We are a union of farm co-operatives that sprays rice and orchards for its members. We want to buy a battery-powered multirotor spraying drone with folding arms, run by crews of one or two.

1. We will take 100 a year. The price aim is 14,000 euros each, without batteries.
2. It carries 40 kg of spray mix (40 L). Our permit allows a take-off mass of 115 kg.
3. It hovers with a full load for 0.12 h (about 7 minutes). It must use the packs we already charge: 14 cells, 52.2 V, 15 Ah, 6.05 kg, 128 x 266 x 317 mm with a plug hood that stands out 67 mm from one flank, changed without tools.
4. If one motor fails at full load, it can still hover and land.
5. Ready to fly, it fits a pad 3.3 m square.
6. One person folds it without tools. Folded, with its propellers on, it fits a trailer bed of 2.1 by 1.6 m under a cover 1.0 m high.
7. On farm tracks the folded arms stay put at jolts of 1 g.
8. It stands safely on a 15 degree slope with a full tank.
9. It sprays at least 10 L/min in all, with droplets that the pilot can set between 100 and 400 µm in flight. Nothing runs out if power fails.
10. The tank resists farm chemicals and comes out for rinsing without tools. The pilot sees what is left to the nearest litre.
11. It works at 7 m/s, 3 m above the crop, follows the ground, and senses obstacles ahead and behind.
12. It lives outdoors in rain, dust and its own spray mist, and is rinsed every evening.
13. Our mechanics can replace a blade, motor or arm with hand tools.

---

What 40 litres asks of the rotors

I budget 52 kg for the craft with batteries, so it takes off at 92 kg, or 902 N. Adding up the pieces gives nearer 60 kg, so I check strength at 100 kg.

Four discs of 1.32 m cover 5.47 m². Ideal hover power is 902 × √(902 / (2 × 1.225 × 5.47)) = 7.4 kW. I allow 12 kW from the packs for losses. One pack holds 783 Wh, under 4 minutes. Two give 1,566 / 12,000 = 0.13 h. A third would add 6 kg and find no place beside the tank.

Four arms, eight rotors

Four single rotors would use the same disc area with less loss, but one dead motor would bring the craft down. Eight single rotors on eight arms survive that. Inside a 3.3 m circle they could be 0.91 m across, with 5.2 m² in all, so they would fly about as well. They need eight arms, hinges and latches, which the price does not allow.

I put two counter-rotating rotors on each of four arms. The motor axes stand 1,635 mm apart across and 1,472 mm along, leaving 152 mm between neighbouring discs.

I estimate 188 N from each rotor at 52 V. With one dead, its partner gives 188 N and the opposite corner matches it. At 100 kg the other two corners then carry (981 − 376) / 2 = 303 N each, out of 376 N.

Motors without gears

Each motor takes 1.5 kW in hover. At 1,600 rpm (168 rad/s) that is at most 9 N m, against a rated 15 N m, so the propeller sits directly on the motor. Full thrust doubles it to about 18 N m, which the motor gives only for short spells (22 N m peak). A 15 mm shaft runs in two sealed 6002 bearings. Full thrust is about 225 N per rotor, far below their static rating of some 2.8 kN.

Blades that pull and fold

Each blade turns on an 8 mm shoulder bolt between a hub and a clamp plate of 7075. I estimate its pull at 3.8 kN at 2,200 rpm, or 3,800 / (2 × 50) = 38 MPa of shear in the bolt. Carbon blades would be lighter, but at 1,600 a year glass-filled nylon from a mould suits the price. A solid section 11 mm thick would shrink badly, so a core is moulded first and a skin over it.

Arms that nest along the flanks

Each arm folds 126° about an upright pin. The front hinges lie 610 mm from their rotors and the rear ones 483 mm, so the folded tubes lie side by side, with 103 mm between their axes. One hinge, turned over, serves left and right, front and rear.

A clip 112 mm from the pin holds each folded tube. It lets go at an estimated 180 N, and a jolt of 1 g asks 320 N, so on the road straps take over. On each flank one strap goes round both tubes, between the controllers and the front motors, where 33 mm of each lies bare. A second ties the front tube to the rear skid leg, just under its socket. There the rear arm asks 320 × 112 / 223 = 161 N at 1 g and the front arm 320 × 112 / 556 = 64 N. The strap on the leg carries both, 225 N sideways or about 260 N along its slant. A fifth strap goes round the two stowed lances, below their atomisers. They lean toward each other and can only fall apart, so each holds the other. All five are 25 mm webbing with cam buckles, rated at 1,000 N. They are to come in the box and stay on the ground in flight, but aren't in the model yet.

Full thrust of 450 N per arm bends the front hinge with 275 N m. The mating faces reach 35 mm above mid-height. If pin and latch share the pull equally, each takes about 275 / 0.035 / 2 = 3.9 kN. The latch lever therefore carries a hardened roller onto a hard, adjustable screw. The pivot lies 1 mm inside the roller, so load draws the lever shut, and a sprung bolt holds it down.

The outer tube is carbon, 45 x 41 mm. Where it leaves the knuckle it sees 450 × 0.517 = 233 N m, or 84 MPa. At the 20 mm lead holes it is about 68 MPa before the concentration at their edges. The inner stub is 6061, 50 x 46 mm. At its root it carries 450 × 0.743 = 334 N m, or 96 MPa.

A frame open in the middle

The tank should lift straight out, so the frame is a rectangle round it: two cross beams and two hollow side beams. The root blocks of the arms are screwed between the cross beams' flanges. A plate frame would need boxing to carry arm bending and would give no ducts. Here the side beams carry the battery cables.

The tank's body hangs through the frame, which keeps the liquid low. Its head widens above the beams and stands on four ring load cells, which weigh what is left. Ball-lock pins hold its feet, and a dry-break coupling takes the hoses. The packs slide down guides on each flank. They must come out first, because they cover two of the pins.

The skids are bent tubes with 552 mm between their centre lines.

Spraying from behind the tank

Nozzles under the motors would need hoses through the hinges. Instead, two lances stand behind the tank and swing out level under the rear rotors, with their discs 945 mm apart. Spinning discs set droplet size by speed, which a fixed nozzle cannot. Two pumps, a flow meter and the spray board share one folded plate under the rear beam. Each disc has a normally shut valve.

Cables, boards and eyes

Hover draws 12,000 / 52 = 231 A. Both packs feed copper bars in both cross beams. From there the cores run inside stub and tube, laid in waves that give slack for the fold, and sleeved across the hinge. The boards are lacquered. Foam seals close the bus covers and the spray board's cover. Radars look ahead, behind and down.

What 100 a year allows

The price aim decides the processes. Injection moulds go only to pieces that repeat or that need the shape: blades and their cores, controller lids and guards, clip arms and filler caps. The beams and heat sinks are sawn from extrusions, and the battery cradles, pump plate, tail cover and radar bracket are cut and folded from sheet. The hinges are milled. The clamps on the braces and the covers of bus bars and spray board are printed in PA12, which needs no tool. The tank is rotationally moulded, since its mould costs far less than a blow mould. The carbon tubes are bought drilled.

Building and mending it

The frame comes first, with its bars and sockets. Then follow arm roots, pump plate, landing gear, outer arms, bus covers, nose and tail, lances, tank, propellers and packs. A propeller comes off with four M5 screws, a motor with its pedestal's two, once its phase leads are undone. An arm comes off at its hinge pin once its leads are undone.

Check against the brief

1. Price: not costed; quotes must be set against the 14,000 euros before release. Shared hinges, extrusions, sheet, printed covers and the rotationally moulded tank serve it.
2. Payload: 40 L fits. Take-off mass: met, at an estimated 92 to 100 kg of the 115 kg allowed; to be weighed.
3. Hover time: 0.13 h at 92 kg, with the packs run flat. At 100 kg the power rises to about 13.6 kW and the time falls to 0.115 h, so it is missed unless mass comes off. In 0.12 h the packs can give 1,566 / 0.12 = 13.05 kW, which lifts 97 kg, so the craft must lose at least 3 kg. Packs run flat would drop it, so the flight controller must land it on a reserve, to be set by test, and that costs hover time unless more than 3 kg comes off. Pack change without tools: met.
4. One motor out: enough lift on paper at 52 V; to be tested. With six rotors' thrust to use, 100 kg asks 981 / 6 = 164 N of each, and so about 52 × √(164 / 188) = 48.6 V under load. The landing reserve must begin above that.
5. Pad: met, 2.96 by 2.79 m on 3.3 m square.
6. Folding by hand: met; thumb catches free the latches, and 180 × 112 / 483 = 42 N at the motor frees a clip. Folded size: met, about 1.84 by 1.4 m and 0.89 m high, within 2.1 by 1.6 by 1.0 m. The rear blades trail outward past the front hubs and set the width; the airframe alone is 1.09 m wide.
7. Jolts: missed until the straps are added. They would carry about 260 N at 1 g and are rated at 1,000 N. The clips alone hold only to 180 / 320 = 0.56 g, and the stowed lances rest by their weight alone, so the craft must not travel without its straps.
8. Slope: met for tipping. At 15° the centre of mass could lie 276 / tan 15° = 1,030 mm up, which is above the whole craft. Not sliding asks a friction of tan 15° = 0.27 under the bare skids, to be tested on wet grass.
9. Flow and droplets: full flow at full disc speed is missed. At 12,000 rpm a 72 mm disc throws its 5 L/min (0.083 kg/s) off at 45 m/s, which takes 0.083 × 45² = 168 W, and its motor has 60 W. It needs a stronger one; then flow and droplet sizes are to be tested. At 5 L/min a side, liquid moves at 1.7 m/s in the 8 mm hoses. Shut without power: met.
10. Tank removal: met, after the packs. Chemicals and litre reading: to be tested.
11. Speed, ground following and obstacles: to be tested.
12. Rain and rinsing: to be tested. The motors are open, with coated windings and sealed bearings.
13. Repair with hand tools: met.

Blade flutter also needs a spin test before flight. I estimate that it starts above 2,700 rpm.

Open points

The model that follows has none of these yet:

- Landing reserve: holds up release.
- Five travel straps and stronger atomiser motors: both needed before the first delivery.
- Less mass, by 3 kg and what the landing reserve asks on top: holds up release, and leaves a question for the co-operatives. Even at 92 kg, 0.12 h of hover leaves only 1,566 − 1,440 = 126 Wh to land on. If tests ask for more, would a shorter hover do?

design.py (build123d, millimetres) builds the pieces and their assembly, and ends with product, the parts list, where each made piece names the folder of its shop programs. Its other words: bodies: what moves as one, the first standing still; joins: how the copies of a body hold; joints: a tree, each at 0 in the pose drawn; stops: copies that meet at the end of a range; springs: their two ends; cables: drawn only; order: each copy with the way it comes from, and how far; show: about six seconds of the product at work; limbs: a latch, tab or flap that bends as part of its piece; carries: the load of its use; yearly: how many are made in a year; spec: the ratings, loads, sizes and flows of such a product; drives: what moves each axis; tools: tool points with their payload; balances: it walks, flies, swims or balances. Part 1 of 4:

FILE: design.py
"""Coaxial eight-rotor spraying drone, 40 L: four folding arms, a drop-in tank, two fold-out spray lances and two batteries."""
import functools
import math
from collections import defaultdict, namedtuple

from build123d import *


# A hole: its mouth, its way in, its size, and how it is finished (drill, tap, ream or bore).
Drilling = namedtuple("Drilling", "at along d depth kind blind", defaults=("drill", False))
PX, NX, PY, NY, UP, DOWN = (1, 0, 0), (-1, 0, 0), (0, 1, 0), (0, -1, 0), (0, 0, 1), (0, 0, -1)
BOTH = (1, -1)
PITCH = {3: 0.5, 4: 0.7, 5: 0.8, 6: 1, 8: 1.25}  # ISO 261 coarse
CLEAR = {3: 3.4, 4: 4.5, 5: 5.5, 6: 6.6}  # ISO 273 medium
LEAD_IN = 0.5
BOND_GAP = 0.1
CLINCH = {3: 4.2, 4: 5.4}  # holes for self-clinching standoffs M3 and nuts M4
INSERT_HOLE = 6  # heat-set insert M5


def corners(x, y):
    """A point and its three mirror images."""
    return [(x, y), (-x, y), (-x, -y), (x, -y)]


def mirrored(half):
    """An outline from its half on the +u side."""
    return half + [(-p[0], *p[1:]) for p in half[::-1]]


def flipped(half):
    """An outline from its half on the +v side."""
    return half + [(p[0], -p[1], *p[2:]) for p in half[::-1]]


def sin(angle):
    return math.sin(math.radians(angle))


def cos(angle):
    return math.cos(math.radians(angle))


def tan(angle):
    return math.tan(math.radians(angle))


# ---- Layout: the nose points to -y
DIAGONAL, DIAGONAL_ANGLE = 2200, 42
ARM_Z, ARM_ANGLE = 630, 36
MOTOR_X, MOTOR_Y = DIAGONAL / 2 * cos(DIAGONAL_ANGLE), DIAGONAL / 2 * sin(DIAGONAL_ANGLE)
ROOT_AT, FRONT_HINGE_AT, REAR_HINGE_AT, POD_AT = 743, 610, 483, 160  # inward from the rotor axis
FOLD = 90 + ARM_ANGLE  # a folded arm lies along the flank
STOW_ANGLE, STOW_FOLD = 35, 82  # the blades lie back along their arm, turned away from the battery
STOW_HEADING = {"Front": -20, "Rear": 30}  # with all four arms folded they trail, so far outward
# name, side in x, end in y, direction of the upper and of the lower propeller
ARMS = [("front left", 1, -1, 69, 63), ("rear left", 1, 1, 118, 120), ("rear right", -1, 1, 50, 49), ("front right", -1, -1, 129, 127)]


def on_arm(inward, across=0):
    """Plan position of a point of the rear left arm."""
    return (MOTOR_X - inward * cos(ARM_ANGLE) - across * sin(ARM_ANGLE), MOTOR_Y - inward * sin(ARM_ANGLE) + across * cos(ARM_ANGLE))


# ---- Arm tubes and root block (its mouth at x = 0)
STUB_D, STUB_WALL, TUBE_D, TUBE_WALL = 50, 2, 45, 2
ROOT_L, ROOT_W, ROOT_H, ROOT_EDGE, ROOT_DEPTH, ROOT_BOLT_X = 80, 62, 70, 3, 76, -30
ROOT_PLAY = 0.04  # between the cross beam's flanges
ROOT_SCREWS = [(x, s * 22) for x in (-19, -72) for s in BOTH]
ROOT_HOLES = [Drilling((0, 0, 0), NX, STUB_D + BOND_GAP, ROOT_DEPTH, "bore", True),
              Drilling((ROOT_BOLT_X, ROOT_W / 2, 0), NY, CLEAR[6], ROOT_W),
              *[Drilling((x, y, s * ROOT_H / 2), (0, 0, -s), 6, 11, "tap", True) for x, y in ROOT_SCREWS for s in BOTH]]
WAVE_L, WAVE_H, LOOM_D = 34, 13, 13  # the harness lies in waves that hold the slack for the fold, and is sleeved across the hinge
STUB_BORE, TUBE_BORE = STUB_D - 2 * STUB_WALL, TUBE_D - 2 * TUBE_WALL
ROOT_POCKETS = [((-75, -12), (-14, 14), 27.5), *[((-64, -27), (s * 17, s * 28.5), 21) for s in BOTH]]  # x, y, floor
ROOT_FLANK, ROOT_FLANK_Y = (36, 36, 5.5, (-57, 0)), 27.5  # a pocket in each side

# ---- Landing gear: each skid is a flat loop that leans inward
LEG_D, LEG_WALL, LEG_BEND, LEG_LEAN, SKID_X = 22, 1.5, 44, 11.5, 276
FRAME_UNDER = 592
SKID_HALF = [(219, FRAME_UNDER), (490, 76), (440, LEG_D / 2), (318, LEG_D / 2), (262, 57)]  # y, z of the corners
SKID_PATH = [Vector(SKID_X - (z - LEG_D / 2) * tan(LEG_LEAN), y, z) for y, z in mirrored(SKID_HALF)]
LEG_TOP, LEG_WAY = SKID_PATH[0], (SKID_PATH[1] - SKID_PATH[0]).normalized()
LEG_TILT, LEG_HEADING = math.degrees(math.acos(-LEG_WAY.Z)), math.degrees(math.atan2(LEG_WAY.Y, LEG_WAY.X))
SOCKET_FLOOR, SOCKET_BOLT, SOCKET_MOUTH = 12, 32, 54  # along the leg
SOCKET_W, SOCKET_X, SOCKET_H, SOCKET_EAR, SOCKET_EAR_T = 30, (-10, 42), 54, 24, 8
SOCKET_AXIS = Vector(sin(LEG_TILT), 0, -cos(LEG_TILT))
SOCKET_HOLES = [Drilling(tuple(SOCKET_AXIS * SOCKET_MOUTH), tuple(-SOCKET_AXIS), LEG_D + 0.2, SOCKET_MOUTH - SOCKET_FLOOR, "bore", True),
                Drilling(tuple(SOCKET_AXIS * SOCKET_BOLT + Vector(0, SOCKET_W / 2, 0)), NY, CLEAR[5], SOCKET_W),
                *[Drilling((0, s * SOCKET_EAR, 0), DOWN, CLEAR[6], SOCKET_EAR_T) for s in BOTH]]
SOCKET_RELIEF, SOCKET_RELIEF_DEPTH = (22, 12, (23.6, 0)), 4  # room for the head of a root screw
SOCKET_HEEL = [(-10, -18), (9, -SOCKET_H), (-10, -SOCKET_H)]  # cut away along the leg
BRACE_D, BRACE_WALL, BRACE_Z, BRACE_SHORT = 20, 1.5, 314, 16
TEE_AT = LEG_TOP + LEG_WAY * ((BRACE_Z - LEG_TOP.Z) / LEG_WAY.Z)
BRACE_L = 2 * round(TEE_AT.X - BRACE_SHORT)
TEE_ANGLE = math.degrees(math.asin(LEG_WAY.X))  # of the brace, off square to the leg
TEE_L, TEE_BRANCH, TEE_WALL, TEE_WEB = 76, 56, 3, 5
TEE_BOLTS = [(33, 25), (39, -12), (-19, 30), (-19, -30)]

# ---- Centre frame: two channels and two box beams
WEB_Y, WEB_T, FLANGE_T, FLANGE_Y, WEB_X, CHANNEL_L = 185, 4, 3, 272, 196, 460
FRAME_TOP = ARM_Z + ROOT_H / 2 + FLANGE_T
PAD_T, PAD_X = 4, (122, 168)  # the web is twice as thick where the side beams take the lift of the arms
BEAM_END = WEB_Y - PAD_T
FLANGE_HALF = [(WEB_X, WEB_Y), (WEB_X, on_arm(791, -ROOT_W / 2)[1], 12), (*on_arm(752, -ROOT_W / 2), 4), (*on_arm(752, ROOT_W / 2), 4), (126, FLANGE_Y, 12)]
BEAM_X, BEAM_W, BEAM_WALL, BEAM_CAP, BEAM_PORT, BEAM_BAND_Z = 145, 29.5, 1.5, 4, (10, 28), -13
WEB_WINDOW, WEB_CUTOUTS = (18, 42), [(80, 0), (28, 73), (28, -73)]  # cut-outs behind the insulator: width, middle
COVER_SCREWS = [(s * x, y) for x, y in ((92, 256), (118, 226)) for s in BOTH]
TRAY_SCREWS = COVER_SCREWS[:2] + [(s * 92, 222) for s in BOTH]
HUB_BOARD, HUB_BOARD_Y, HUB_BOARD_SCREW = (96, 80), 230, (43, 35)
HUB_PLUGS = {"right battery": -3, "left battery": 8, "terrain radar": 19, "spray board": 30}  # along the board's rear edge
CABLE_PORTS, CABLE_PORT_D = [(s * x, y) for x, y in ((150, 207), (70, 232)) for s in BOTH], 18
SPRAY_PORT, HANGER_X, HANGER_Y = (0, 234), 110, (210, 234)
HANGER_SCREWS = [(s * HANGER_X, y) for y in HANGER_Y for s in BOTH]
LEG_BOLTS = [(s * (LEG_TOP.X - e * SOCKET_EAR * sin(LEG_HEADING)), LEG_TOP.Y + e * SOCKET_EAR * cos(LEG_HEADING)) for s in BOTH for e in BOTH]
INSULATOR, INSULATOR_SCREW_X, INSULATOR_SEAT, BUS_GROOVE = (196, 10, 48), 50, 12, 1
BUS_RIB = (184, 16, 13)  # parts the poles; the screws into the frame lie sunk in it
INSULATOR_POCKETS = [(26, 38, 7, (s * x, 0)) for x in (31, 81) for s in BOTH]
INSULATOR_SKIN = 3
BUS_BAR, BUS_Z, ARM_LUG_X, FEED_LUG_X, LUG_L, LUG_D = (140, 14, 5), 15, 12, 62, 26, 10
BUS_Y = WEB_Y + WEB_T + INSULATOR[1] - BUS_GROOVE + BUS_BAR[2]
LUG_Y = BUS_Y + LUG_D / 2
CORE_D, FEED_D, AUX_D, CORE_Y = 6, 8, 2.5, LUG_Y + 11.5  # the arm cores pass over the feed lugs
FUSE_D, FUSE_X = 10, (56, 91)
FUSE_Y = WEB_Y + WEB_T + BUS_RIB[1] + FUSE_D / 2
BUS_ROOM, BUS_WALL, COVER_PLAY, SEAL_T, SEAL_SQUEEZE, SEAL_LIP = 38, 1.5, 0.3, 6, 1.2, 2.5
BUS_SEAL_HOLES = [Drilling((0, y - WEB_Y - WEB_T, 0), UP, AUX_D, SEAL_T) for y in (FUSE_Y, CORE_Y)]
CROSS_BEAM_HOLES = [
    *[Drilling((s * BEAM_X + x, BEAM_END, z), PY, CLEAR[5], PAD_T + WEB_T) for s in BOTH for x, z in corners(*BEAM_PORT)],
    *[Drilling((s * INSULATOR_SCREW_X, WEB_Y, 0), PY, 4, WEB_T, "tap") for s in BOTH],
    *[Drilling((s * on_arm(ROOT_AT - x, y)[0], on_arm(ROOT_AT - x, y)[1], e * (FRAME_TOP - ARM_Z)), (0, 0, -e), CLEAR[6], FLANGE_T)
      for x, y in ROOT_SCREWS for s in BOTH for e in BOTH],
    *[Drilling((x, y, FRAME_TOP - ARM_Z), DOWN, CLINCH[4], FLANGE_T) for x, y in COVER_SCREWS],
    *[Drilling((x, y, FRAME_UNDER - ARM_Z), UP, CLINCH[4], FLANGE_T) for x, y in TRAY_SCREWS + HANGER_SCREWS],
    *[Drilling((x, HUB_BOARD_Y + y, FRAME_TOP - ARM_Z), DOWN, 3, FLANGE_T, "tap") for x, y in corners(*HUB_BOARD_SCREW)],
    *[Drilling((x, y, FRAME_TOP - ARM_Z), DOWN, CABLE_PORT_D, FLANGE_T) for x, y in CABLE_PORTS],
    *[Drilling((x, y, FRAME_UNDER - ARM_Z), UP, CLEAR[6], FLANGE_T) for x, y in LEG_BOLTS],
    Drilling((*SPRAY_PORT, FRAME_UNDER - ARM_Z), UP, CABLE_PORT_D, FLANGE_T)]
FEET_Y, FOOT_D, FOOT_PIN_Z, FOOT_END_Z, CELL_D, CELL_H, CELL_LEAD = (-108, 150), 13, 19, 10, 28, 13, 12
CELL_BORE, FOOT_EYE = 16, 7.5  # the feet float: 40 K moves each by 1 mm against the frame
PLUG, PLUG_SCREW_Y, FEED_Y, CRADLE_SCREWS_Y = (28, 84, 36), 50, (12, 30), (-80, 0, 80)
CONTACT, SIGNAL_PINS = (14, 3, 14), (-7.5, -2.5, 2.5, 7.5)  # the battery has the blades, the socket their sunk springs
SIDE_BEAM_HOLES = [
    *[Drilling((x, s * BEAM_END, z), (0, -s, 0), 5, 14, "tap", True) for s in BOTH for x, z in corners(*BEAM_PORT)],
    *[Drilling((s * BEAM_W / 2, y, BEAM_BAND_Z), (-s, 0, 0), 5, 6, "tap") for s in BOTH for y in CRADLE_SCREWS_Y],
    *[Drilling((0, y, ROOT_H / 2), DOWN, CELL_BORE + 1, 16) for y in FEET_Y],
    *[Drilling((0, y - CELL_LEAD, ROOT_H / 2), DOWN, 4, 5) for y in FEET_Y],
    Drilling((0, 0, ROOT_H / 2), DOWN, 4, 5),
    *[Drilling((BEAM_W / 2, y, FOOT_PIN_Z), NX, 5.1, BEAM_W) for y in FEET_Y],
    *[Drilling((0, s * y, ROOT_H / 2), DOWN, 14, 16) for y in FEED_Y for s in BOTH],
    *[Drilling((0, s * PLUG_SCREW_Y, ROOT_H / 2), DOWN, 4, BEAM_CAP, "tap") for s in BOTH]]
INSULATOR_HOLES = [*[Drilling((s * INSULATOR_SCREW_X, BUS_RIB[1], 0), NY, CLEAR[4], BUS_RIB[1]) for s in BOTH],
                   *[Drilling((s * INSULATOR_SCREW_X, BUS_RIB[1], 0), NY, 8.5, BUS_RIB[1] - INSULATOR_SEAT, "drill", True) for s in BOTH],
                   Drilling((0, BUS_RIB[1], 0), NY, 4, 10, "tap", True),
                   *[Drilling((0, INSULATOR[1] - BUS_GROOVE, s * BUS_Z), NY, 3, 6, "tap", True) for s in BOTH],
                   *[Drilling((u, INSULATOR[1] - BUS_GROOVE, z), NY, 7, 3, "drill", True) for x in (ARM_LUG_X, FEED_LUG_X) for u, z in corners(x, BUS_Z)]]
BUS_BAR_HOLES = [Drilling((0, 0, BUS_BAR[2]), DOWN, CLEAR[3], BUS_BAR[2]),
                 *[Drilling((s * x, 0, BUS_BAR[2]), DOWN, 5, BUS_BAR[2], "tap") for x in (ARM_LUG_X, FEED_LUG_X) for s in BOTH]]

# ---- Arm hinge: x outward from the pin, the latch on +y
HINGE_W, HINGE_H, HINGE_FACE, HINGE_ROUND, MOUTH_BREAK = 29, 35, 14, 24, 2
PIN_Y, PIN_D, BUSH_D, EAR_R, KNUCKLE_R = -31, 10, 12, 13, 11
FORK_END, FORK_NECK, FORK_FLOOR, FORK_BOLT_X = -82, -38, -20, -60
FORK_GAP, KNUCKLE_Z, KNUCKLE_GAP, FORK_SLOT = 26, 24.9, 16, (-18, -19, -8)
KNUCKLE_END, KNUCKLE_NECK, KNUCKLE_FLOOR, KNUCKLE_BOLT_X = 93, 45, 22, 84
LEVER_PIVOT, ROLLER_AT, ROLLER_D = (66, 35), (2, 36), 8  # the pivot lies 1 mm inside the roller, so the load draws the lever shut
SEAT_SCREW_Y, SEAT_PROUD = 35.5, 0.3  # the roller rides on a hard set screw in the hook, which takes up the play
DOWEL_D, DOWEL_GRIP = 5, 0.03
LUG_Z, HOOK_TOP, HOOK_BREAK, KEEPER_X = 8, 42, 1, -30.5
LUG_PLAY, HOOK_PLAY = 0.1, 2  # of the lever's two windows
RAMP_Y, RAMP_ANGLE = (39, 49), 15  # flat enough to drive the bolt back when it is dry
LEVER_TIP, LEVER_BACK, LEVER_Z, LEVER_HEEL, LEVER_SKIN, LEVER_POCKET = -30, 44, 15, (9, -0.5), 3, (22, 52)
LEVER_SWING = math.degrees(math.asin((LEVER_PIVOT[1] - HINGE_W) / math.hypot(*LEVER_HEEL)) + math.atan2(LEVER_HEEL[1], LEVER_HEEL[0]))
CATCH_Y, CATCH_D, CATCH_L, CATCH_NOSE, CATCH_FLOOR, CATCH_TRAVEL, TRIGGER_X = 35, 6, 19, -33, -6, 3, -19.5
CATCH_FLAT, CATCH_BREAK, TRIGGER_SLOT, TRIGGER_SUNK = 2.5, 0.4, 5.6, 3
SLIDER, SLIDER_SEAT, SLIDER_RIBS = (17, 16), 42.5, ((-7, 1), (7, 5))  # ribs: place, and height over the lever
FINGER_GRIP, FINGER_DEPTH = (22, 22, 6.5, (-16, HINGE_W)), 4
SPRING_D, SPRING_WIRE, SPRING_COILS, SPRING_FREE = 5.5, 0.5, 4, 10.5
SPRING_L = CATCH_FLOOR - CATCH_NOSE - CATCH_L
FORK_HOLES = [Drilling((FORK_END, 0, 0), PX, STUB_D + BOND_GAP, FORK_FLOOR - FORK_END, "bore", True),
              Drilling((FORK_NECK, CATCH_Y, 0), PX, CATCH_D + 0.3, KEEPER_X - FORK_NECK),
              Drilling((HINGE_FACE, SEAT_SCREW_Y, 0), NX, 6, 12, "tap"),
              Drilling((FORK_BOLT_X, HINGE_W, 0), NY, CLEAR[6], 2 * HINGE_W),
              Drilling((0, PIN_Y, HINGE_H), DOWN, BUSH_D, 2 * HINGE_H, "ream")]
KNUCKLE_HOLES = [Drilling((KNUCKLE_END, 0, 0), NX, TUBE_D + BOND_GAP, KNUCKLE_END - KNUCKLE_FLOOR, "bore", True),
                 Drilling((KNUCKLE_BOLT_X, HINGE_W, 0), NY, CLEAR[6], 2 * HINGE_W),
                 Drilling((0, PIN_Y, KNUCKLE_Z), DOWN, PIN_D, 2 * KNUCKLE_Z, "ream"),
                 Drilling((*LEVER_PIVOT, LUG_Z), DOWN, DOWEL_D + 0.05, 2 * LUG_Z, "ream")]
LEVER_HOLES = [Drilling((*LEVER_PIVOT, LEVER_Z), DOWN, DOWEL_D - DOWEL_GRIP, 2 * LEVER_Z, "ream"),
               Drilling((*ROLLER_AT, LEVER_Z), DOWN, DOWEL_D - DOWEL_GRIP, 2 * LEVER_Z, "ream"),
               Drilling((LEVER_TIP, CATCH_Y, 0), PX, CATCH_D + 0.2, CATCH_FLOOR - LEVER_TIP, "drill", True)]
CATCH_HOLES = [Drilling((CATCH_FLAT, 0, CATCH_NOSE + CATCH_L - TRIGGER_X), NX, 3, CATCH_D, "tap")]
PIN_R, PIN_L, PIN_GROOVE = PIN_D / 2 - 0.015, 2 * HINGE_H + 4, (9.6, 1.1, 2 * HINGE_H + 0.2)  # DIN 471 groove: diameter, width, from the head
PIN_PROFILE = [(PIN_R - LEAD_IN, PIN_L), (PIN_R, PIN_L - LEAD_IN), (PIN_R, 0), (7.5, 0), (7.5, -3)]
ROLLER_L = 2 * LUG_Z + HOOK_PLAY - 0.4
ROLLER_PROFILE = [(ROLLER_D / 2 - 0.3, ROLLER_L), (ROLLER_D / 2, ROLLER_L - 0.3), (ROLLER_D / 2, 0)]
ROLLER_BORE = 5.1
CATCH_PROFILE = [(CATCH_D / 2 - CATCH_BREAK, CATCH_L), (CATCH_D / 2, CATCH_L - CATCH_BREAK), (CATCH_D / 2, 0)]
CLIP_X, CLIP_W, CLIP_WALL, CLIP_GRIP, CLIP_ARM_W, CLIP_ARM_Z = -107, 30, 3.2, 112, 18, 15
CLIP_JAW_W, CLIP_JAW_T, CLIP_WRAP, CLIP_SPREAD = 36, 5.2, 115, 3.9  # lets go at about 180 N; the arm pulls 160 N in a jolt of 0.5 g
CLIP_NECK, CLIP_HEEL, CLIP_SCREW_Y, CLIP_DRAFT = 5, -30, -40, 0.6
CLIP_BLEND, CLIP_ROOT = 4.5, 10  # the jaws bend from where the tail's blend runs out
CLIP_SEAT = Pos(0, PIN_Y) * Rot(0, 0, -FOLD) * Pos(CLIP_GRIP, -PIN_Y)
CLIP_BOLTS, CLIP_EAR_Z, CLIP_BORE_STOCK = [(CLIP_X + s * 10, 33) for s in BOTH], 26, 1.5

# ---- Motor mount and pedestal: the rotor axis at x = 0
MOUNT_X, MOUNT_W, MOUNT_NECK, MOUNT_H, TONGUE_W, TONGUE_Z = (-37, 33), 29, 17.5, 47, 20, 26
MOUNT_BOLTS_X, MOUNT_BOLT_Z, WIRE_X, WIRE_WAY, SLEEVE_L = (-11, 22), 38, -27, 16, 42
MOTOR_Z, PEDESTAL_D, PEDESTAL_W, PEDESTAL_T, SPIGOT_D, SPIGOT_H = 62, 78, 54, 6, 36, 2
FOOT_SCREWS = corners(30 * cos(45), 30 * sin(45))
MOUNT_HOLES = [Drilling((MOUNT_X[1], 0, 0), NX, TUBE_D + BOND_GAP, MOUNT_X[1] - MOUNT_X[0], "bore"),
               *[Drilling((WIRE_X, 0, s * TONGUE_Z), (0, 0, -s), WIRE_WAY, 6) for s in BOTH],
               *[Drilling((x, s * MOUNT_W, 0), (0, -s, 0), 5, 7, "tap") for x in MOUNT_BOLTS_X for s in BOTH],
               *[Drilling((x, MOUNT_NECK, s * MOUNT_BOLT_Z), NY, 5.2, 8) for x in MOUNT_BOLTS_X for s in BOTH],
               *[Drilling((x, -MOUNT_NECK, s * MOUNT_BOLT_Z), PY, 5, 8, "tap") for x in MOUNT_BOLTS_X for s in BOTH]]
PEDESTAL_HOLES = [Drilling((0, 0, MOTOR_Z), DOWN, SPIGOT_D, 4, "bore", True),
                  Drilling((WIRE_X, 0, MOTOR_Z), DOWN, WIRE_WAY, MOTOR_Z - TONGUE_Z),
                  *[Drilling((x, y, MOTOR_Z), DOWN, CLEAR[5], PEDESTAL_T) for x, y in FOOT_SCREWS],
                  *[Drilling((x, TONGUE_W / 2, MOUNT_BOLT_Z), NY, 5.2, TONGUE_W) for x in MOUNT_BOLTS_X],
                  Drilling((sum(MOUNT_BOLTS_X) / 2, TONGUE_W / 2, MOUNT_BOLT_Z + 2), NY, 20, TONGUE_W)]

# ---- Motor: z from its mounting face
BEARING, BEARING_Z, INNER_RING_D = (15, 32, 9), (0, 20), 20.4  # 6002-2RS
SPACER = (19, 15.2, BEARING_Z[1] - BEARING[2])  # between the inner rings, as long as the shoulder between the outer ones
STATOR_D, STATOR_BORE, STATOR_H, STATOR_Z, SLOTS, POLES, AIR_GAP = 122, 74, 22, 6.5, 24, 28, 0.6
BASE_D, BASE_T, BASE_H, KIDNEY_R, KIDNEY_W, KIDNEY_ANGLE = 129, 2, 29, 27, 15, 38
AIR_SLOTS, AIR_SLOT_R, AIR_SLOT_ANGLE = 8, 51.5, 20
BASE_PROFILE = [(STATOR_BORE / 2 - 0.02 - LEAD_IN, BASE_H), (STATOR_BORE / 2 - 0.02, BASE_H - LEAD_IN), (STATOR_BORE / 2 - 0.02, STATOR_Z),
                (39, STATOR_Z), (39, BASE_T), (BASE_D / 2, BASE_T), (BASE_D / 2, 0)]
SPIGOT_PROFILE = [(SPIGOT_D / 2 - 0.42, -SPIGOT_H), (SPIGOT_D / 2 - 0.02, 0.4 - SPIGOT_H), (SPIGOT_D / 2 - 0.02, 0)]
SEAT_R = BEARING[1] / 2 - 0.01  # N7; retaining compound holds the ring once the motor is over 70 C
UPPER_SEAT = [(SEAT_R + LEAD_IN, BASE_H), (SEAT_R, BASE_H - LEAD_IN), (SEAT_R, BEARING_Z[1]), (14, BEARING_Z[1])]
LOWER_SEAT = [(SEAT_R + LEAD_IN, -SPIGOT_H), (SEAT_R, LEAD_IN - SPIGOT_H), (SEAT_R, BEARING[2]), (14, BEARING[2])]
BASE_HOLES = [Drilling((x, y, 0), UP, 5, 12, "tap", True) for x, y in FOOT_SCREWS]
BELL_D, BELL_H, YOKE_D, YOKE_Z = 138, 45, 134, 6
BELL_OUTSIDE = [(35, BELL_H), (BELL_D / 2, 35), (BELL_D / 2, 0)]
BELL_INSIDE = [(YOKE_D / 2 + LEAD_IN, 0), (YOKE_D / 2, LEAD_IN), (YOKE_D / 2, BASE_H)]
BELL_POCKETS = [(10, 65, 34), (25, 58, 36.5), (25, 52, 38.2), (25, 46, 40), (25, 40, 41.8)]  # inner and outer radius, floor
VENTS, VENT_Z, VENT_H, VENT_CUTTER, VENT_DEPTH = 8, 30.5, 2.5, 40, 6.5
SHAFT_HEAD, SHAFT_GROOVE = (20, 3), (14.3, 1.1, -0.05)  # DIN 471 groove: diameter, width, its upper flank
JOURNAL_R, PRESS_R, SHAFT_HOLLOW = 7.49, 7.52, (10, 42)  # f6 slides through the bearings, u6 in the bell; bore and its floor
SHAFT_PROFILE = [(7, -3), (JOURNAL_R, -2.5), (JOURNAL_R, BASE_H), (PRESS_R, BASE_H), (PRESS_R, BELL_H), (SHAFT_HEAD[0] / 2 - 0.02, BELL_H),
                 (SHAFT_HEAD[0] / 2 - 0.02, BELL_H + SHAFT_HEAD[1])]

# ---- Propeller
PIVOT_X, PIVOT_D, HUB_W, HUB_T, HUB_BLOCK, HUB_SCREW = 46, 8, 36, 5, 21, (15.5, 11)
EYE_T, EYE_BUSH, EYE_BORE, EYE_BUSH_L, WASHER_T, PLATE_T, PLATE_BOSS, HUB_WINDOW = 11, 12, PIVOT_D + 0.05, 10, 0.5, 4, 5.5, 22
HUB_H = HUB_T + EYE_T + 2 * WASHER_T
BLADE_Z = MOTOR_Z + BELL_H + HUB_T + WASHER_T + EYE_T / 2
BLADE_SWING = 180 - 2 * math.degrees(math.atan2(HUB_W / 2, PIVOT_X - HUB_BLOCK))  # until the shank meets the hub's block
BELL_HOLES = [*[Drilling((x, y, BELL_POCKETS[0][2]), UP, 5, BELL_H - BELL_POCKETS[0][2], "tap") for x, y in corners(*HUB_SCREW)]]
BELL_HEAD_ROOM = 15
HUB_HOLES = [Drilling((0, 0, HUB_T), DOWN, SHAFT_HEAD[0], HUB_T, "ream"),
             *[Drilling((x, y, HUB_H), DOWN, 5.3, HUB_H) for x, y in corners(*HUB_SCREW)],
             *[Drilling((s * PIVOT_X, 0, HUB_T), DOWN, PIVOT_D + 0.1, HUB_T) for s in BOTH]]
PLATE_HOLES = [Drilling((0, 0, PLATE_T), DOWN, 16, PLATE_T),
               *[Drilling((x, y, PLATE_T), DOWN, 5.3, PLATE_T) for x, y in corners(*HUB_SCREW)],
               *[Drilling((s * PIVOT_X, 0, PLATE_BOSS), DOWN, PIVOT_D + 0.1, PLATE_BOSS) for s in BOTH]]
SHANK_L, BLADE_EDGE, NECK_END = 28, 0.9, 110
# Moulded in two shots, so that no wall is over 4.5: a core round the bush, and over it the skin, in which the core's pips centre it
CORE_SHARE, CORE_INSET, PIP_R, PIPS_Y, PIP_ROWS = 0.38, 3, 1.5, (5, 19), slice(3, 9)
CORE_PLAN = [(0, -13), (36, -14, 20), (62, -21, 20), (90, -21, 20), (430, 1, 20), (495, 9, 2), (495, 15, 2), (430, 24, 20), (260, 30, 20), (180, 30, 20),
             (120, 27, 20), (36, 14, 20), (0, 12)]
# Share of the chord and of the thickness. The blade is solid and nose-heavy: it stays clear of flutter to 2,700 rpm, even when damp
WING_SHAPE = [(0, 0), (0.04, 0.62), (0.22, 1), (0.6, 0.42), (1, 0)]
NECK_SHAPE = [(0, 0), (0.06, 0.68), (0.3, 1), (0.76, 0.86), (1, 0)]  # fuller, for the pull of 3.8 kN at 2,200 rpm
# Partners and neighbours counter-rotate, so half of the blades are of the other hand
# from the pivot, leading edge, chord, pitch angle, thickness, rise
BLADE_ROWS = [(22, 16, 32, 0, 10, 0), (36, 17, 35, 3, 10.2, 0), (60, 21, 52, 13, 10.6, 0), (90, 27, 72, 20, 10.8, 0), (130, 31, 83, 21, 10.6, 0),
              (180, 33, 84, 19, 10, 1), (250, 33, 79, 16, 9, 2), (340, 31, 71, 13, 7.8, 4), (430, 28, 62, 11, 6.2, 6), (505, 23, 53, 9, 4.6, 7),
              (560, 16, 45, 8, 3.4, 8), (592, 8, 38, 7, 2.7, 8), (614, -2, 30, 7, 2.2, 8)]

# ---- Controller pod: its middle at x = 0
POD_L, POD_W, POD_CLAMP_X, POD_CLAMP_T = 156, 78, 70, 8
SINK_Z, SINK_T, FIN_H, FIN_T, FIN_PITCH, FINS, SINK_PORT = 38, 2, 12, 1.6, 8, 9, (59, 34)
LEAD_X, LEAD_WAY, POD_SLEEVE_L = 43, 20, 22
ESC, LID_H, LID_WALL, LID_NOTCH = (62, 64, 9), 28, 1.6, 62
TERMINAL_X, TERMINAL_Z, TERMINAL_PITCH = 23, 17, 9  # the leads rise beside the controller to its screw terminals
POD_CLAMP_W, POD_CLAMP_SCREW_Y, POD_CLAMP_EAR, SLIT = 22, 29, 9, 1.5
POD_CLAMP_HOLES = [Drilling((POD_CLAMP_T / 2, 0, 0), NX, TUBE_D, POD_CLAMP_T, "bore"),
                   *[Drilling((0, 0, s * SINK_Z), (0, 0, -s), 5, 10, "tap", True) for s in BOTH],
                   Drilling((0, POD_CLAMP_SCREW_Y, POD_CLAMP_EAR), DOWN, CLEAR[4], POD_CLAMP_EAR, "drill", True),
                   Drilling((0, POD_CLAMP_SCREW_Y, -POD_CLAMP_EAR), UP, 4, POD_CLAMP_EAR, "tap")]
SINK_HOLES = [*[Drilling((s * LEAD_X, 0, SINK_Z + SINK_T), DOWN, LEAD_WAY, SINK_T) for s in BOTH],
              *[Drilling((s * POD_CLAMP_X, 0, SINK_Z + SINK_T), DOWN, CLEAR[5], SINK_T) for s in BOTH],
              *[Drilling((s * SINK_PORT[0], e * POD_W / 2, SINK_PORT[1]), (0, -e, 0), 4, 10, "tap", True) for s in BOTH for e in BOTH]]
GUARD_WALL, GUARD_RISE, BRIDGE_X, BRIDGE_Z = 2, 5, (-54, -14), 84
GUARD_HORN, GUARD_RIBS, GUARD_RIB_Z = [(81, 32), (90, 33), (90, 40), (81, 47)], (-26, 34), 57.5
GUARD_HALF = [(76, 14), (81, 26), *GUARD_HORN, (81, 58), (76, 65), (BRIDGE_X[1] + 4, 65), (BRIDGE_X[1], BRIDGE_Z), (BRIDGE_X[0], BRIDGE_Z),
              (BRIDGE_X[0] - 4, 65), (-76, 65), (-81, 58), (-81, 26), (-76, 14)]
GUARD_PANEL = [(64, 12), (48, 30), (48, 50), (-48, 50), (-48, 30), (-64, 12)]
GUARD_WINDOW = [(44, 2), (32, 12), (-32, 12), (-44, 2)]
GUARD_VENT, GUARD_VENT_Z = (4, 14), 30

# ---- Tank: filled by weight to 40 L, which stand just under its head
TANK_WALL, TANK_ROUND, TANK_FLOOR, TANK_SEAT, TANK_SHOULDER, TANK_TOP, TANK_BACK = 4, 7, 88, 684, 740, 853, 163
TANK_FLUTE = [(123, 44), (99, 54, 8), (99, 76, 8), (123, 86)]  # stiffens each flank
TANK_BODY = [(30, -151), (43, -163), (106, -163), (119, -150), (123, -72), *TANK_FLUTE, (119, 150), (106, TANK_BACK)]  # straight up to the frame
TANK_HEAD = [(118, -171), (182, -126), (182, -90), (126, -70), (95, -36), (95, 82), (121, 109), (188, 136), (262, 136), (275, 149), (275, 200), (205, 285)]
ROOF_X, ROOF_Y, ROOF_FALL = 48, 85, (tan(8), tan(7))  # from the ridge, outward and rearward
NECK_WAY = Vector(*ROOF_FALL, 1).normalized()


def on_roof(x, y):
    return x, y, TANK_TOP - (x - ROOF_X) * ROOF_FALL[0] - (y - ROOF_Y) * ROOF_FALL[1]


# facets, each through three points, on both sides
TANK_FACETS = [((0, -171, 770), (100, -171, 770), (0, -156, 814)),
               ((0, -156, 814), (100, -156, 814), (0, ROOF_Y, TANK_TOP)),
               ((70, -156, 814), (182, -126, 802), (ROOF_X, ROOF_Y, TANK_TOP)),
               (on_roof(100, 100), on_roof(200, 100), on_roof(100, 200)),
               ((0, -163, 126), (100, -163, 126), (0, -120, TANK_FLOOR)),
               ((0, TANK_BACK, 138), (100, TANK_BACK, 138), (0, 20, TANK_FLOOR))]  # the floor falls to a sump
TANK_EDGE = [(4.2, -2.5), (3.6, 1.4), (2.6, 2.9), (0.6, 4.1), (0.6, 8)]  # wall, and height over the seat
SHOULDER_FACET = ((119, 0, 700), (119, 100, 700), (95, 0, TANK_SHOULDER))
ROOF_GROOVE = [(18, 837), (44, 858)]
NECK_X, NECK_Y, NECK_D, NECK_H, NECK_PITCH, NECK_BORE, FILL_D = 145, 198, 136, 44, 3, 122, 112
NECK_Z = on_roof(NECK_X, NECK_Y)[2]
NECK_OUTSIDE = [(NECK_D / 2 - 2.5, NECK_H), (NECK_D / 2, NECK_H - 2.5), (NECK_D / 2, 0)]
NECK_INSIDE = [(NECK_BORE / 2, NECK_H), (NECK_BORE / 2, 5), (FILL_D / 2, 5), (FILL_D / 2, 0)]
NECK_RELIEF = (130, 28, 28)  # diameter, width, upper flank
GASKET, GASKET_SQUEEZE, OUTLET_SQUEEZE = (135, 118, 3), 1, 0.3
CAP_H, CAP_WALL, CAP_RIBS, CAP_D, CAP_DISH, CAP_DISH_D = 24, 3, 12, 150, 6, 100
CAP_VENT, CAP_VENT_Y = 6, 25  # a one-way valve lets air follow the liquid
CAP_RELIEF = (NECK_D + 0.4, 10)
OUTLET_Y, OUTLET_D, OUTLET_THREAD, OUTLET_PITCH, OUTLET_H = -10, 18, 20, 1.5, 16  # M20 x 1.5
OUTLET_SEAL = (30, OUTLET_THREAD, 2)
FILTER_Z = TANK_FLOOR - OUTLET_H - OUTLET_SEAL[2] + OUTLET_SQUEEZE
OUTLET_PROFILE = [(16, OUTLET_H), (16, 4), (22, 4), (22, 0)]
FOOT_T = TANK_SEAT - ARM_Z - ROOT_H / 2 - CELL_H
FOOT_L = TANK_SEAT - ARM_Z - FOOT_END_Z
FOOT_PROFILE = [(FOOT_D / 2 - 1.5, FOOT_L), (FOOT_D / 2, FOOT_L - 1.5), (FOOT_D / 2, FOOT_T), (14, FOOT_T), (14, 0)]
FOOT_HOLES = [Drilling((FOOT_D / 2, 0, TANK_SEAT - ARM_Z - FOOT_PIN_Z), NX, FOOT_EYE, FOOT_D)]

# ---- Spray gear: it hangs from the rear beam, clear of the tank's way up
PLATE_Y, PLATE_W, PLATE_SHEET, PLATE_Z = 180, 200, 1.5, (320, 584)
PLATE_CHEEK, PLATE_EAR, PLATE_EAR_X = 16, (22, 62), 119  # depth of the cheeks at the bottom; the ears at their top
PLATE_FACE = PLATE_Y + PLATE_SHEET
PUMP_X, PUMP_Z, PUMP_OUT, PIPE_OFF, PUMP_SCREW = 58, 272, 36, 36, (30, 64)
METER_Z, METER_SCREW_X, METER_PORT_X = 423, 46, 26
HOSE_D, HOSE_BORE, VALVE_OFF, VALVE_Z, VALVE_BARB = 12, 8, 36, -18, 63
DRAIN_Z, FILTER_PORT, COUPLING_D, COUPLING_X, COUPLING_L, COUPLING_BEAD = -12, 36, 16, 8, 40, (-6, -4)
SPRAY_BOARD, SPRAY_BOARD_Z, SPRAY_BOARD_SCREW, SPRAY_POST = (90, 56), 538, (40, 23), 8
SPRAY_COVER, SPRAY_COVER_SCREW_X, SPRAY_COVER_WALL, SPRAY_RIM, SPRAY_EAR = (104, 70, 46), 62, 2, 6, 4.5
SPRAY_ROOM = tuple(size - 2 * SPRAY_COVER_WALL for size in SPRAY_COVER[:2])
LEAD_SEAL, LEAD_Z = (72, 42), 35  # width and top of the foam block through which all leads leave downward
# each lead: its plug on the spray board, and its diameter
SPRAY_LEADS = {"left pump": (-28, -22, 4), "left atomiser": (-14, -22, 3), "flow meter": (0, -22, 3), "right atomiser": (14, -22, 3), "right pump": (28, -22, 4),
               "left valve": (-20, -10, 3), "right valve": (20, -10, 3), "plus": (-9.5, 22, AUX_D), "minus": (-4.5, 22, AUX_D), "CAN": (7, 22, 3)}
LEAD_SEAL_HOLES = [Drilling((x, LEAD_Z, 0), UP, d, SPRAY_RIM) for x, _, d in SPRAY_LEADS.values()]
PLATE_NUTS = mirrored([*[(PUMP_X + s * PUMP_SCREW[0], PUMP_Z + PUMP_SCREW[1]) for s in BOTH], (METER_SCREW_X, METER_Z), (SPRAY_COVER_SCREW_X, SPRAY_BOARD_Z)])
PLATE_POSTS = [(x, SPRAY_BOARD_Z + z) for x, z in corners(*SPRAY_BOARD_SCREW)]
PUMP_PLATE_HOLES = [Drilling((*p, 0), UP, CLINCH[d], PLATE_SHEET) for d, seats in ((4, PLATE_NUTS), (3, PLATE_POSTS)) for p in seats]
PUMP_PLATE_WINDOWS = [(160, 42, 8, (0, 378)), (160, 38, 8, (0, 470))]

# ---- Spray lances: stowed upright behind the tank, they swing out level into the downwash of the rear rotors
LANCE_X, LANCE_RISE, LANCE_HEADING, LANCE_SWING = 100, 31, 30, 100
LANCE_L, LANCE_W, LANCE_WALL, LANCE_EDGE, LANCE_END, LANCE_LOCK_X, ATOMISER_STUD = 430, 15, 1.5, 0.5, 10, 32, 24
LANCE_WASHER, LANCE_CHEEK, LANCE_SLEEVE, LANCE_SCREWS_X = (10, 5.3, 1), 13, 44, (-15, 15)
LANCE_SLOT = LANCE_W / 2 + LANCE_WASHER[2]
LANCE_FORK = [(-19, -22), (14, -22), (44, -13), (44, 11), (12, 11), (-4, 28), (-19, 28)]
LANCE_HOLES = [Drilling((0, LANCE_W / 2, 0), NY, 5.2, LANCE_W), Drilling((LANCE_LOCK_X, LANCE_W / 2, 0), NY, CLEAR[5], LANCE_W),
               Drilling((LANCE_L, 0, LANCE_W / 2), DOWN, CLEAR[6], LANCE_W)]
SLEEVE_SCREW_Y, RADAR_SLEEVE, RADAR_FOOT = -29, 22, (-17, -14)

# ---- Batteries and their cradles
BATTERY_X, BATTERY_Y, BATTERY_Z, BATTERY_HEAD, BATTERY_RIBS = (192, 320), 126, (440, 735), 690, 9
CRADLE_X, CRADLE_Y, CRADLE_Z, CRADLE_T, CRADLE_EYE = (BEAM_X + BEAM_W / 2, 303), 135, (556, 626), 3, (266, 585, 36)
GUIDE_T, GUIDE_SKIN, RAIL_X, RAIL_H, RAIL_TOP = 8, 2, (214, 232), 6, 656
GUIDE_MOUTH, RAIL_MOUTH, RAIL_TAPER = 5, 2, (5, 14)  # lead-ins for the battery
CRADLE_WINDOWS = [(100, 36, 8, (s * 62, 584)) for s in BOTH]
GUIDE_OUTLINE = [(168, 606, 4), (300, 606, 4), (300, 656, 4), (184, 680, 4), (168, 680, 4)]
GUIDE_SCREWS, GUIDE_POCKETS = [(183, 615), (223, 615), (290, 615)], [(28, 38, 9, (192, 646)), (50, 24, 9, (266, 637))]
LOCK_AT, LOCK_D, LOCK_THREAD, LOCK_PIN, LOCK_TRAVEL, LOCK_GAP = (291, 568), 10, 17, 5, 5, 0.7  # index plunger in the rear cheek

# ---- Nose
HOOD_RIM, HOOD_DECK, HOOD_TOP, HOOD_WALL, HOOD_ROUND = 669, 690, 756, 2, 5
HOOD_SEAT = HOOD_DECK + 0.3  # the sheet thins less on the flat wings
HOOD_FRONT = ((0, -364, HOOD_RIM), (50, -364, HOOD_RIM), (0, -311, 726))
HOOD_BACK = ((0, -175, HOOD_RIM), (50, -175, HOOD_RIM), (0, -181, HOOD_TOP))
CANOPY_FACETS = [HOOD_FRONT, HOOD_BACK, ((0, -311, 726), (50, -311, 726), (0, -181, HOOD_TOP)), ((50, -311, 726), (77, -181, HOOD_TOP), (54, -330, HOOD_DECK))]
CHEEK_FACETS = [[(x, y + 1, z) for x, y, z in HOOD_FRONT], [(x, y - 20, z) for x, y, z in HOOD_BACK],
                ((66, -364, HOOD_RIM), (117, -307, HOOD_RIM), (108, -300, HOOD_DECK)), ((124, -300, HOOD_RIM), (124, -200, HOOD_RIM), (115, -200, HOOD_DECK))]
WING_FACETS = [[(x, y - 1, z) for x, y, z in HOOD_BACK], ((0, -320, HOOD_RIM), (50, -320, HOOD_RIM), (0, -315, HOOD_DECK)),
               ((117, -307, HOOD_RIM), (166, -283, HOOD_RIM), (108, -300, HOOD_DECK)),
               ((166, -283, HOOD_RIM), (207, -232, HOOD_RIM), (201, -231, HOOD_DECK)),
               ((207, -226, HOOD_RIM), (150, -175, HOOD_RIM), (204, -227, HOOD_DECK))]
ANTENNA_AT, ANTENNA_STUD = (147, -234), 12
HOOD_HOLES = [*[Drilling((x, -y, HOOD_SEAT), DOWN, 5, HOOD_WALL + 1) for x, y in COVER_SCREWS],
              *[Drilling((s * ANTENNA_AT[0], ANTENNA_AT[1], HOOD_SEAT), DOWN, ANTENNA_STUD + 0.5, HOOD_WALL + 1) for s in BOTH]]
TRAY_T, CHIN_WALL = 3, 2.5
TRAY_Z = FRAME_UNDER - TRAY_T
CHIN_ROWS = [(TRAY_Z - CHIN_WALL, [(61, -359), (61, -353), (87, -326), (95, -324), (101, -318), (103, -306), (122, -292), (138, -286)]),  # a scoop in each cheek
             (632, [(62, -359), (62, -353), (78, -337), (86, -336), (96, -326), (97, -314), (111, -298), (142, -289)]),
             (638, [(62, -359), (66, -355), (80, -341), (85, -337), (95, -327), (96, -315), (110, -299), (142, -289)]),
             (HOOD_RIM - 0.5, [(65, -363), (69, -359), (84, -342), (89, -336), (100, -324), (105, -319), (116, -306), (146, -292)])]
CHIN_WINDOW = [(43, 580), (43, 628), (36, 637)]
TRAY_HALF = [(16, -244, 6), (16, -212, 4), (104, -212, 4), (104, -296, 4), (54, -352, 4)]
TRAY_WINDOWS = [(76, 24, 6, (0, -310)), *[(52, 44, 6, (s * 54, -244)) for s in BOTH]]
CHIN_SCREWS = [(s * x, y) for x, y in ((56, -336), (88, -298)) for s in BOTH]
CONTROLLER, CONTROLLER_Y, CONTROLLER_SCREW_X = (96, 50, 24), -302, 55
CAMERA_Y, CAMERA_SCREW, TRAY_PORT, TRAY_PORT_D = -355, (26, -345), (0, -332), 7
RADAR, RADAR_TILT, RADAR_SCREW_X, RADAR_LEAD = (78, 74, 22), 12, 24, 12
BRACKET_T, BRACKET_W, BRACKET_Y, BRACKET_DROP, BRACKET_RADAR, BRACKET_SCREW = 2.5, 68, (-276, -303), 72, 54, (20, -286)
CONTROLLER_SCREWS = mirrored([(CONTROLLER_SCREW_X, CONTROLLER_Y)])
TRAY_HOLES = [Drilling((x, y, TRAY_T), DOWN, CLINCH[4], TRAY_T) for x, y in CHIN_SCREWS + CONTROLLER_SCREWS + mirrored([BRACKET_SCREW])]
RECEIVER, RECEIVER_AT = (48, 34, 15), (28, -252)
TAIL_T, TAIL_W, TAIL_Y = 1.5, 236, (246, 277)
BOARD_T, BOARD_LIFT = 1.6, 6
HOOD_LIFT = round(HOOD_DECK - HOOD_WALL - FRAME_TOP)
SHOW_TURN = 1080

# ---- Screws: thread and length. Near ASA and PC-ABS, which thread lock cracks, a nylon patch locks them (DIN 267-28)
CAP_SCREWS = {"Beam screw, thread lock": (5, 20), "Motor screw, thread lock": (5, 16), "Hub screw, thread lock": (5, 30), "Pedestal screw, thread lock": (5, 35),
              "Leg bolt": (5, 40), "Socket screw": (6, 20), "Clamp screw, locking patch": (4, 16), "Clip screw": (4, 60), "Trigger screw, thread lock": (3, 10),
              "Lance bolt": (5, 35)}
BUTTON_SCREWS = {"Root screw, thread lock": (6, 12), "Arm bolt": (6, 70), "Terminal screw, thread lock": (5, 8), "Cradle screw, thread lock": (5, 8), "Mount screw, thread lock": (5, 10),
                 "Lid screw, thread lock": (5, 12), "Insulator screw, thread lock": (4, 16), "Unit screw, locking patch": (4, 10), "Cover screw, locking patch": (4, 8), "Bar screw, thread lock": (3, 10), "Board screw, thread lock": (3, 6)}
BRIGHT_SCREWS = ("Arm bolt", "Mount screw, thread lock", "Pedestal screw, thread lock")


# ======== Features: each works on the part that is being built ========
ADD, CUT, KEEP = Mode.ADD, Mode.SUBTRACT, Mode.INTERSECT
PLAN, SIDE, END = Plane.XY, Plane.XZ, Plane.YZ  # sketches in (x, y), (x, z) and (y, z)


def outline(points):
    """A closed sketch through (u, v) corners; a third number rounds that corner."""
    with BuildSketch() as sketch:
        Polygon(*[p[:2] for p in points], align=None)
        for u, v, radius in (p for p in points if len(p) == 3):
            fillet(sketch.vertices().sort_by_distance((u, v, 0))[0], radius)
    return sketch.sketch


def oblong(width, height, radius=0, at=(0, 0)):
    return outline([(at[0] + u, at[1] + v, radius) if radius else (at[0] + u, at[1] + v) for u, v in corners(width / 2, height / 2)])


def stadium(length, width, at=(0, 0), turn=0):
    with BuildSketch() as sketch:
        with Locations(at):
            SlotOverall(length, width, rotation=turn)
    return sketch.sketch


def discs(d, centres=((0, 0),), bore=0):
    with BuildSketch() as sketch:
        with Locations(*centres):
            Circle(d / 2)
            if bore:
                Circle(bore / 2, mode=CUT)
    return sketch.sketch


def inset(points, by):
    """The corners of an anticlockwise outline, moved inward."""
    moved = []
    for before, here, after in zip(points[-1:] + points, points, points[1:] + points[:1]):
        a, b = (Vector(*here[:2]) - Vector(*before[:2])).normalized(), (Vector(*after[:2]) - Vector(*here[:2])).normalized()
        shift = Vector(-a.Y - b.Y, a.X + b.X) * (by / (1 + a.dot(b)))
        moved.append((here[0] + shift.X, here[1] + shift.Y, *[r - math.copysign(1, a.cross(b).Z) * by for r in here[2:]]))
    return moved


def prism(sketch, plane, low, high, mode=ADD):
    """Extrudes a sketch between two coordinates of the axis that is square to its plane."""
    axis = Vector(*map(abs, plane.z_dir))
    extrude(Pos(axis * low) * (plane * sketch), amount=high - low, dir=axis, mode=mode)


def block(x, y, z, radius=0, mode=ADD):
    prism(oblong(abs(x[1] - x[0]), abs(y[1] - y[0]), radius, (sum(x) / 2, sum(y) / 2)), PLAN, min(z), max(z), mode)


def drafted(points, low, high, narrower, mode=ADD):
    """An outline that narrows on its way from one height to another."""
    loft([Pos(0, 0, low) * outline(points), Pos(0, 0, high) * outline(inset(points, narrower))], ruled=True, mode=mode)


def aim(point, way):
    """A place with its z along a direction."""
    return Plane(origin=point, z_dir=way).location


def turned(profile, at=Location(), mode=ADD):
    """Revolves (radius, z) corners about the z of a place."""
    revolve(at * (SIDE * outline(profile)), Axis(at), mode=mode)


def solid_of(profile):
    """Closes an outside profile along the axis."""
    return [(0, profile[0][1]), *profile, (0, profile[-1][1])]


def rod(d, start, way, length, mode=ADD):
    extrude(aim(start, way) * discs(d), amount=length, dir=way, mode=mode)


def tap_drill(d):
    return round(d - PITCH[d] + 0.01, 1)


def drill(holes):
    """Cuts a table of holes. Bores have a lead-in, blind threads the deeper hole of their tap drill."""
    for hole in holes:
        r = hole.d / 2
        profile = [(r + LEAD_IN, 0), (r, LEAD_IN)] if hole.kind == "bore" or hole.kind == "ream" and hole.d > 8 else [(r, 0)]
        profile += [(r, hole.depth)]
        if hole.kind == "tap" and hole.blind:
            core, floor = tap_drill(hole.d) / 2, hole.depth + 2 * PITCH[hole.d]
            profile += [(core, hole.depth), (core, floor), (0, floor + core * tan(20))]
        else:
            profile += [(0, hole.depth)]
        turned([(0, 0), *profile], aim(hole.at, hole.along), CUT)


def facet(facets, inside, wall=0):
    """Cuts the part back to planes through three points, and to their mirror images, less a wall."""
    for points in facets:
        for side in BOTH:
            a, b, c = (Vector(side * x, y, z) for x, y, z in points)
            normal = (b - a).cross(c - a).normalized()
            normal *= math.copysign(1, normal.dot(Vector(inside) - a))
            if side > 0 or abs(normal.X) > 1e-6:
                split(bisect_by=Plane(origin=a + normal * wall, z_dir=normal))


# ======== Centre frame ========
def channel_section():
    """(y, z) corners of the cross beam's extrusion."""
    reach = math.ceil(FLANGE_HALF[3][1]) + 1
    return flipped([(BEAM_END, ROOT_H / 2 + FLANGE_T), (reach, ROOT_H / 2 + FLANGE_T), (reach, ROOT_H / 2), (WEB_Y + WEB_T, ROOT_H / 2)])


def make_cross_beam():
    with BuildPart() as beam:
        prism(outline(channel_section()), END, -CHANNEL_L / 2, CHANNEL_L / 2)
        pad = [(PAD_X[0] - 2 * PAD_T, WEB_Y, 9), (PAD_X[0], BEAM_END), (PAD_X[1], BEAM_END), (PAD_X[1] + 2 * PAD_T, WEB_Y, 9)]
        prism(outline(mirrored(pad + FLANGE_HALF)), PLAN, -ROOT_H, ROOT_H, KEEP)
        for side in BOTH:  # the harness passes into the side beams
            prism(stadium(WEB_WINDOW[1], WEB_WINDOW[0], (side * BEAM_X, 0), 90), SIDE, BEAM_END, WEB_Y + WEB_T, CUT)
        for width, x in WEB_CUTOUTS:
            prism(oblong(width, INSULATOR[2] - 10, 8, (x, 0)), SIDE, WEB_Y, WEB_Y + WEB_T, CUT)
        drill(CROSS_BEAM_HOLES)
    return beam.part

def beam_hollow():
    """(x, z) corners of the side beam's duct, between its screw ports and tapping bands."""
    wall, top, band = BEAM_W / 2 - BEAM_WALL, ROOT_H / 2 - BEAM_CAP, BEAM_W / 2 - 6
    port_x, port_z = BEAM_PORT[0] - 4.5, BEAM_PORT[1] - 4.5
    return mirrored([(port_x, 2 - ROOT_H / 2), (port_x, -port_z - 2.5), (port_x + 2.5, -port_z), (wall, -port_z), (wall, BEAM_BAND_Z - 5.5), (band, BEAM_BAND_Z - 4),
                     (band, BEAM_BAND_Z + 4), (wall, BEAM_BAND_Z + 5.5), (wall, port_z), (port_x + 2.5, port_z), (port_x, port_z + 2.5), (port_x, top)])


def make_side_beam():
    with BuildPart() as beam:
        prism(oblong(BEAM_W, ROOT_H), SIDE, -BEAM_END, BEAM_END)
        prism(outline(beam_hollow()), SIDE, -BEAM_END, BEAM_END, CUT)
        prism(discs(tap_drill(5), corners(*BEAM_PORT)), SIDE, -BEAM_END, BEAM_END, CUT)
        drill(SIDE_BEAM_HOLES)
    return beam.part


def make_root_block():
    with BuildPart() as root:
        prism(oblong(ROOT_W, ROOT_H - ROOT_PLAY), END, -ROOT_L, 0)
        chamfer(root.edges().filter_by(Axis.X), ROOT_EDGE)
        prism(discs(STUB_BORE), END, -ROOT_L, 0, CUT)
        for x, y, floor in ROOT_POCKETS:
            for side in BOTH:
                block(x, y, (side * floor, side * ROOT_H), 5.5, CUT)
        for side in BOTH:
            prism(oblong(*ROOT_FLANK), SIDE, *sorted((side * ROOT_FLANK_Y, side * ROOT_W)), CUT)
        drill(ROOT_HOLES)
    return root.part


def make_bus_insulator():
    length, thick, high = INSULATOR
    with BuildPart() as insulator:
        prism(oblong(length, high, 2), SIDE, 0, thick)
        for side in BOTH:
            prism(stadium(BUS_BAR[0] + 16, BUS_BAR[1] + 0.3, (0, side * BUS_Z)), SIDE, thick - BUS_GROOVE, thick, CUT)
        prism(oblong(BUS_RIB[0], BUS_RIB[2]), SIDE, thick, BUS_RIB[1])
        for pocket in INSULATOR_POCKETS:
            prism(oblong(*pocket), SIDE, 0, thick - INSULATOR_SKIN, CUT)
        drill(INSULATOR_HOLES)
    return insulator.part


def make_bus_bar():
    with BuildPart() as bar:
        prism(oblong(*BUS_BAR[:2]), PLAN, 0, BUS_BAR[2])
        drill(BUS_BAR_HOLES)
    return bar.part


def make_bus_cover():
    """Its skirt is bedded on the web in sealant; each end holds a foam seal for the cores."""
    length, high = INSULATOR[0] + 2 * COVER_PLAY, INSULATOR[2] + 2 * COVER_PLAY
    with BuildPart() as cover:
        prism(oblong(length + 2 * BUS_WALL, high + 2 * BUS_WALL, BUS_WALL), SIDE, 0, BUS_ROOM + BUS_WALL)
        prism(oblong(length, high), SIDE, 0, BUS_ROOM, CUT)
        prism(oblong(2 * length, high - 2 * SEAL_LIP), SIDE, 0, BUS_ROOM - SEAL_LIP, CUT)
        prism(discs(9 + 2 * BUS_WALL), SIDE, BUS_RIB[1], BUS_ROOM)  # the screw's well
        prism(discs(9), SIDE, BUS_RIB[1] + 2, BUS_ROOM + BUS_WALL, CUT)
        prism(discs(CLEAR[4]), SIDE, 0, BUS_ROOM, CUT)
    return cover.part


def make_bus_seal():
    """x upright, y from the web."""
    web, top = WEB_Y + WEB_T, BUS_ROOM + SEAL_SQUEEZE
    half = INSULATOR[2] / 2 + COVER_PLAY + SEAL_SQUEEZE
    with BuildPart() as seal:
        block((-half, half), (INSULATOR[1], top), (0, SEAL_T))
        prism(discs(FEED_D, mirrored([(BUS_Z, LUG_Y - web)])), PLAN, 0, SEAL_T, CUT)
        for side in BOTH:
            prism(stadium(2 * CORE_D, CORE_D, (side * BUS_Z, CORE_Y - web)), PLAN, 0, SEAL_T, CUT)
        drill(BUS_SEAL_HOLES)
    return seal.part


def make_tail_cover():
    inner, (front, back) = FRAME_TOP - ARM_Z, TAIL_Y
    with BuildPart() as cover:
        prism(outline(flipped([(back, inner + TAIL_T, 2 * TAIL_T), (front, inner + TAIL_T), (front, inner), (back - TAIL_T, inner, TAIL_T)])), END, -TAIL_W / 2, TAIL_W / 2)
        prism(discs(CLEAR[4], COVER_SCREWS[:2]), PLAN, -ROOT_H, ROOT_H, CUT)
        prism(discs(CLEAR[4], [(side * RADAR_SCREW_X, 0) for side in BOTH]), SIDE, front, back, CUT)
        prism(discs(RADAR_LEAD), SIDE, front, back, CUT)
    return cover.part


def make_battery_cradle():
    (back, tip), t = CRADLE_X, CRADLE_T
    with BuildPart() as cradle:
        prism(outline(flipped([(back, CRADLE_Y + t, 2 * t + 1), (tip, CRADLE_Y + t), (tip, CRADLE_Y), (back + t, CRADLE_Y, t + 1)])), PLAN, *CRADLE_Z)
        prism(discs(CRADLE_EYE[2], [CRADLE_EYE[:2]]), SIDE, -WEB_Y, WEB_Y, CUT)
        prism(discs(LOCK_D + 1, [LOCK_AT]), SIDE, -WEB_Y, WEB_Y, CUT)  # the plunger is set to its battery before the nuts are drawn
        prism(discs(CLEAR[5], GUIDE_SCREWS), SIDE, -WEB_Y, WEB_Y, CUT)
        prism(discs(CLEAR[5], [(y, ARM_Z + BEAM_BAND_Z) for y in CRADLE_SCREWS_Y]), END, back, back + t, CUT)
        for window in CRADLE_WINDOWS:
            prism(oblong(*window), END, back, back + t, CUT)
    return cradle.part


def guide_holes(hand):
    return [Drilling((x, 0, z), (0, -hand, 0), INSERT_HOLE, GUIDE_T + RAIL_H) for x, z in GUIDE_SCREWS]


def guide_slope():
    (x0, z0, _), (x1, z1, _) = GUIDE_OUTLINE[2:4]
    return math.degrees(math.atan2(z1 - z0, x0 - x1))


def make_guide_left():
    with BuildPart() as guide:
        prism(outline(GUIDE_OUTLINE), SIDE, -GUIDE_T, 0)
        (x, z, _), slope = GUIDE_OUTLINE[2], guide_slope()
        split(bisect_by=Plane(origin=(x, GUIDE_MOUTH - GUIDE_T, z), z_dir=(-sin(slope), 1, -cos(slope))))
        half, crest = (RAIL_X[1] - RAIL_X[0]) / 2, -GUIDE_T - RAIL_H
        rail = mirrored([(half, GUIDE_OUTLINE[0][1]), (half, RAIL_TOP - RAIL_TAPER[1]), (half - RAIL_TAPER[0], RAIL_TOP)])
        prism(outline([(sum(RAIL_X) / 2 + u, v) for u, v in rail]), SIDE, crest, -GUIDE_T)
        prism(outline([(crest, RAIL_TOP), (crest, RAIL_TOP - RAIL_MOUTH), (crest + RAIL_MOUTH, RAIL_TOP)]), END, *RAIL_X, CUT)
        for pocket in GUIDE_POCKETS:
            prism(oblong(*pocket), SIDE, -GUIDE_T, -GUIDE_SKIN, CUT)
        drill(guide_holes(1))
    return guide.part
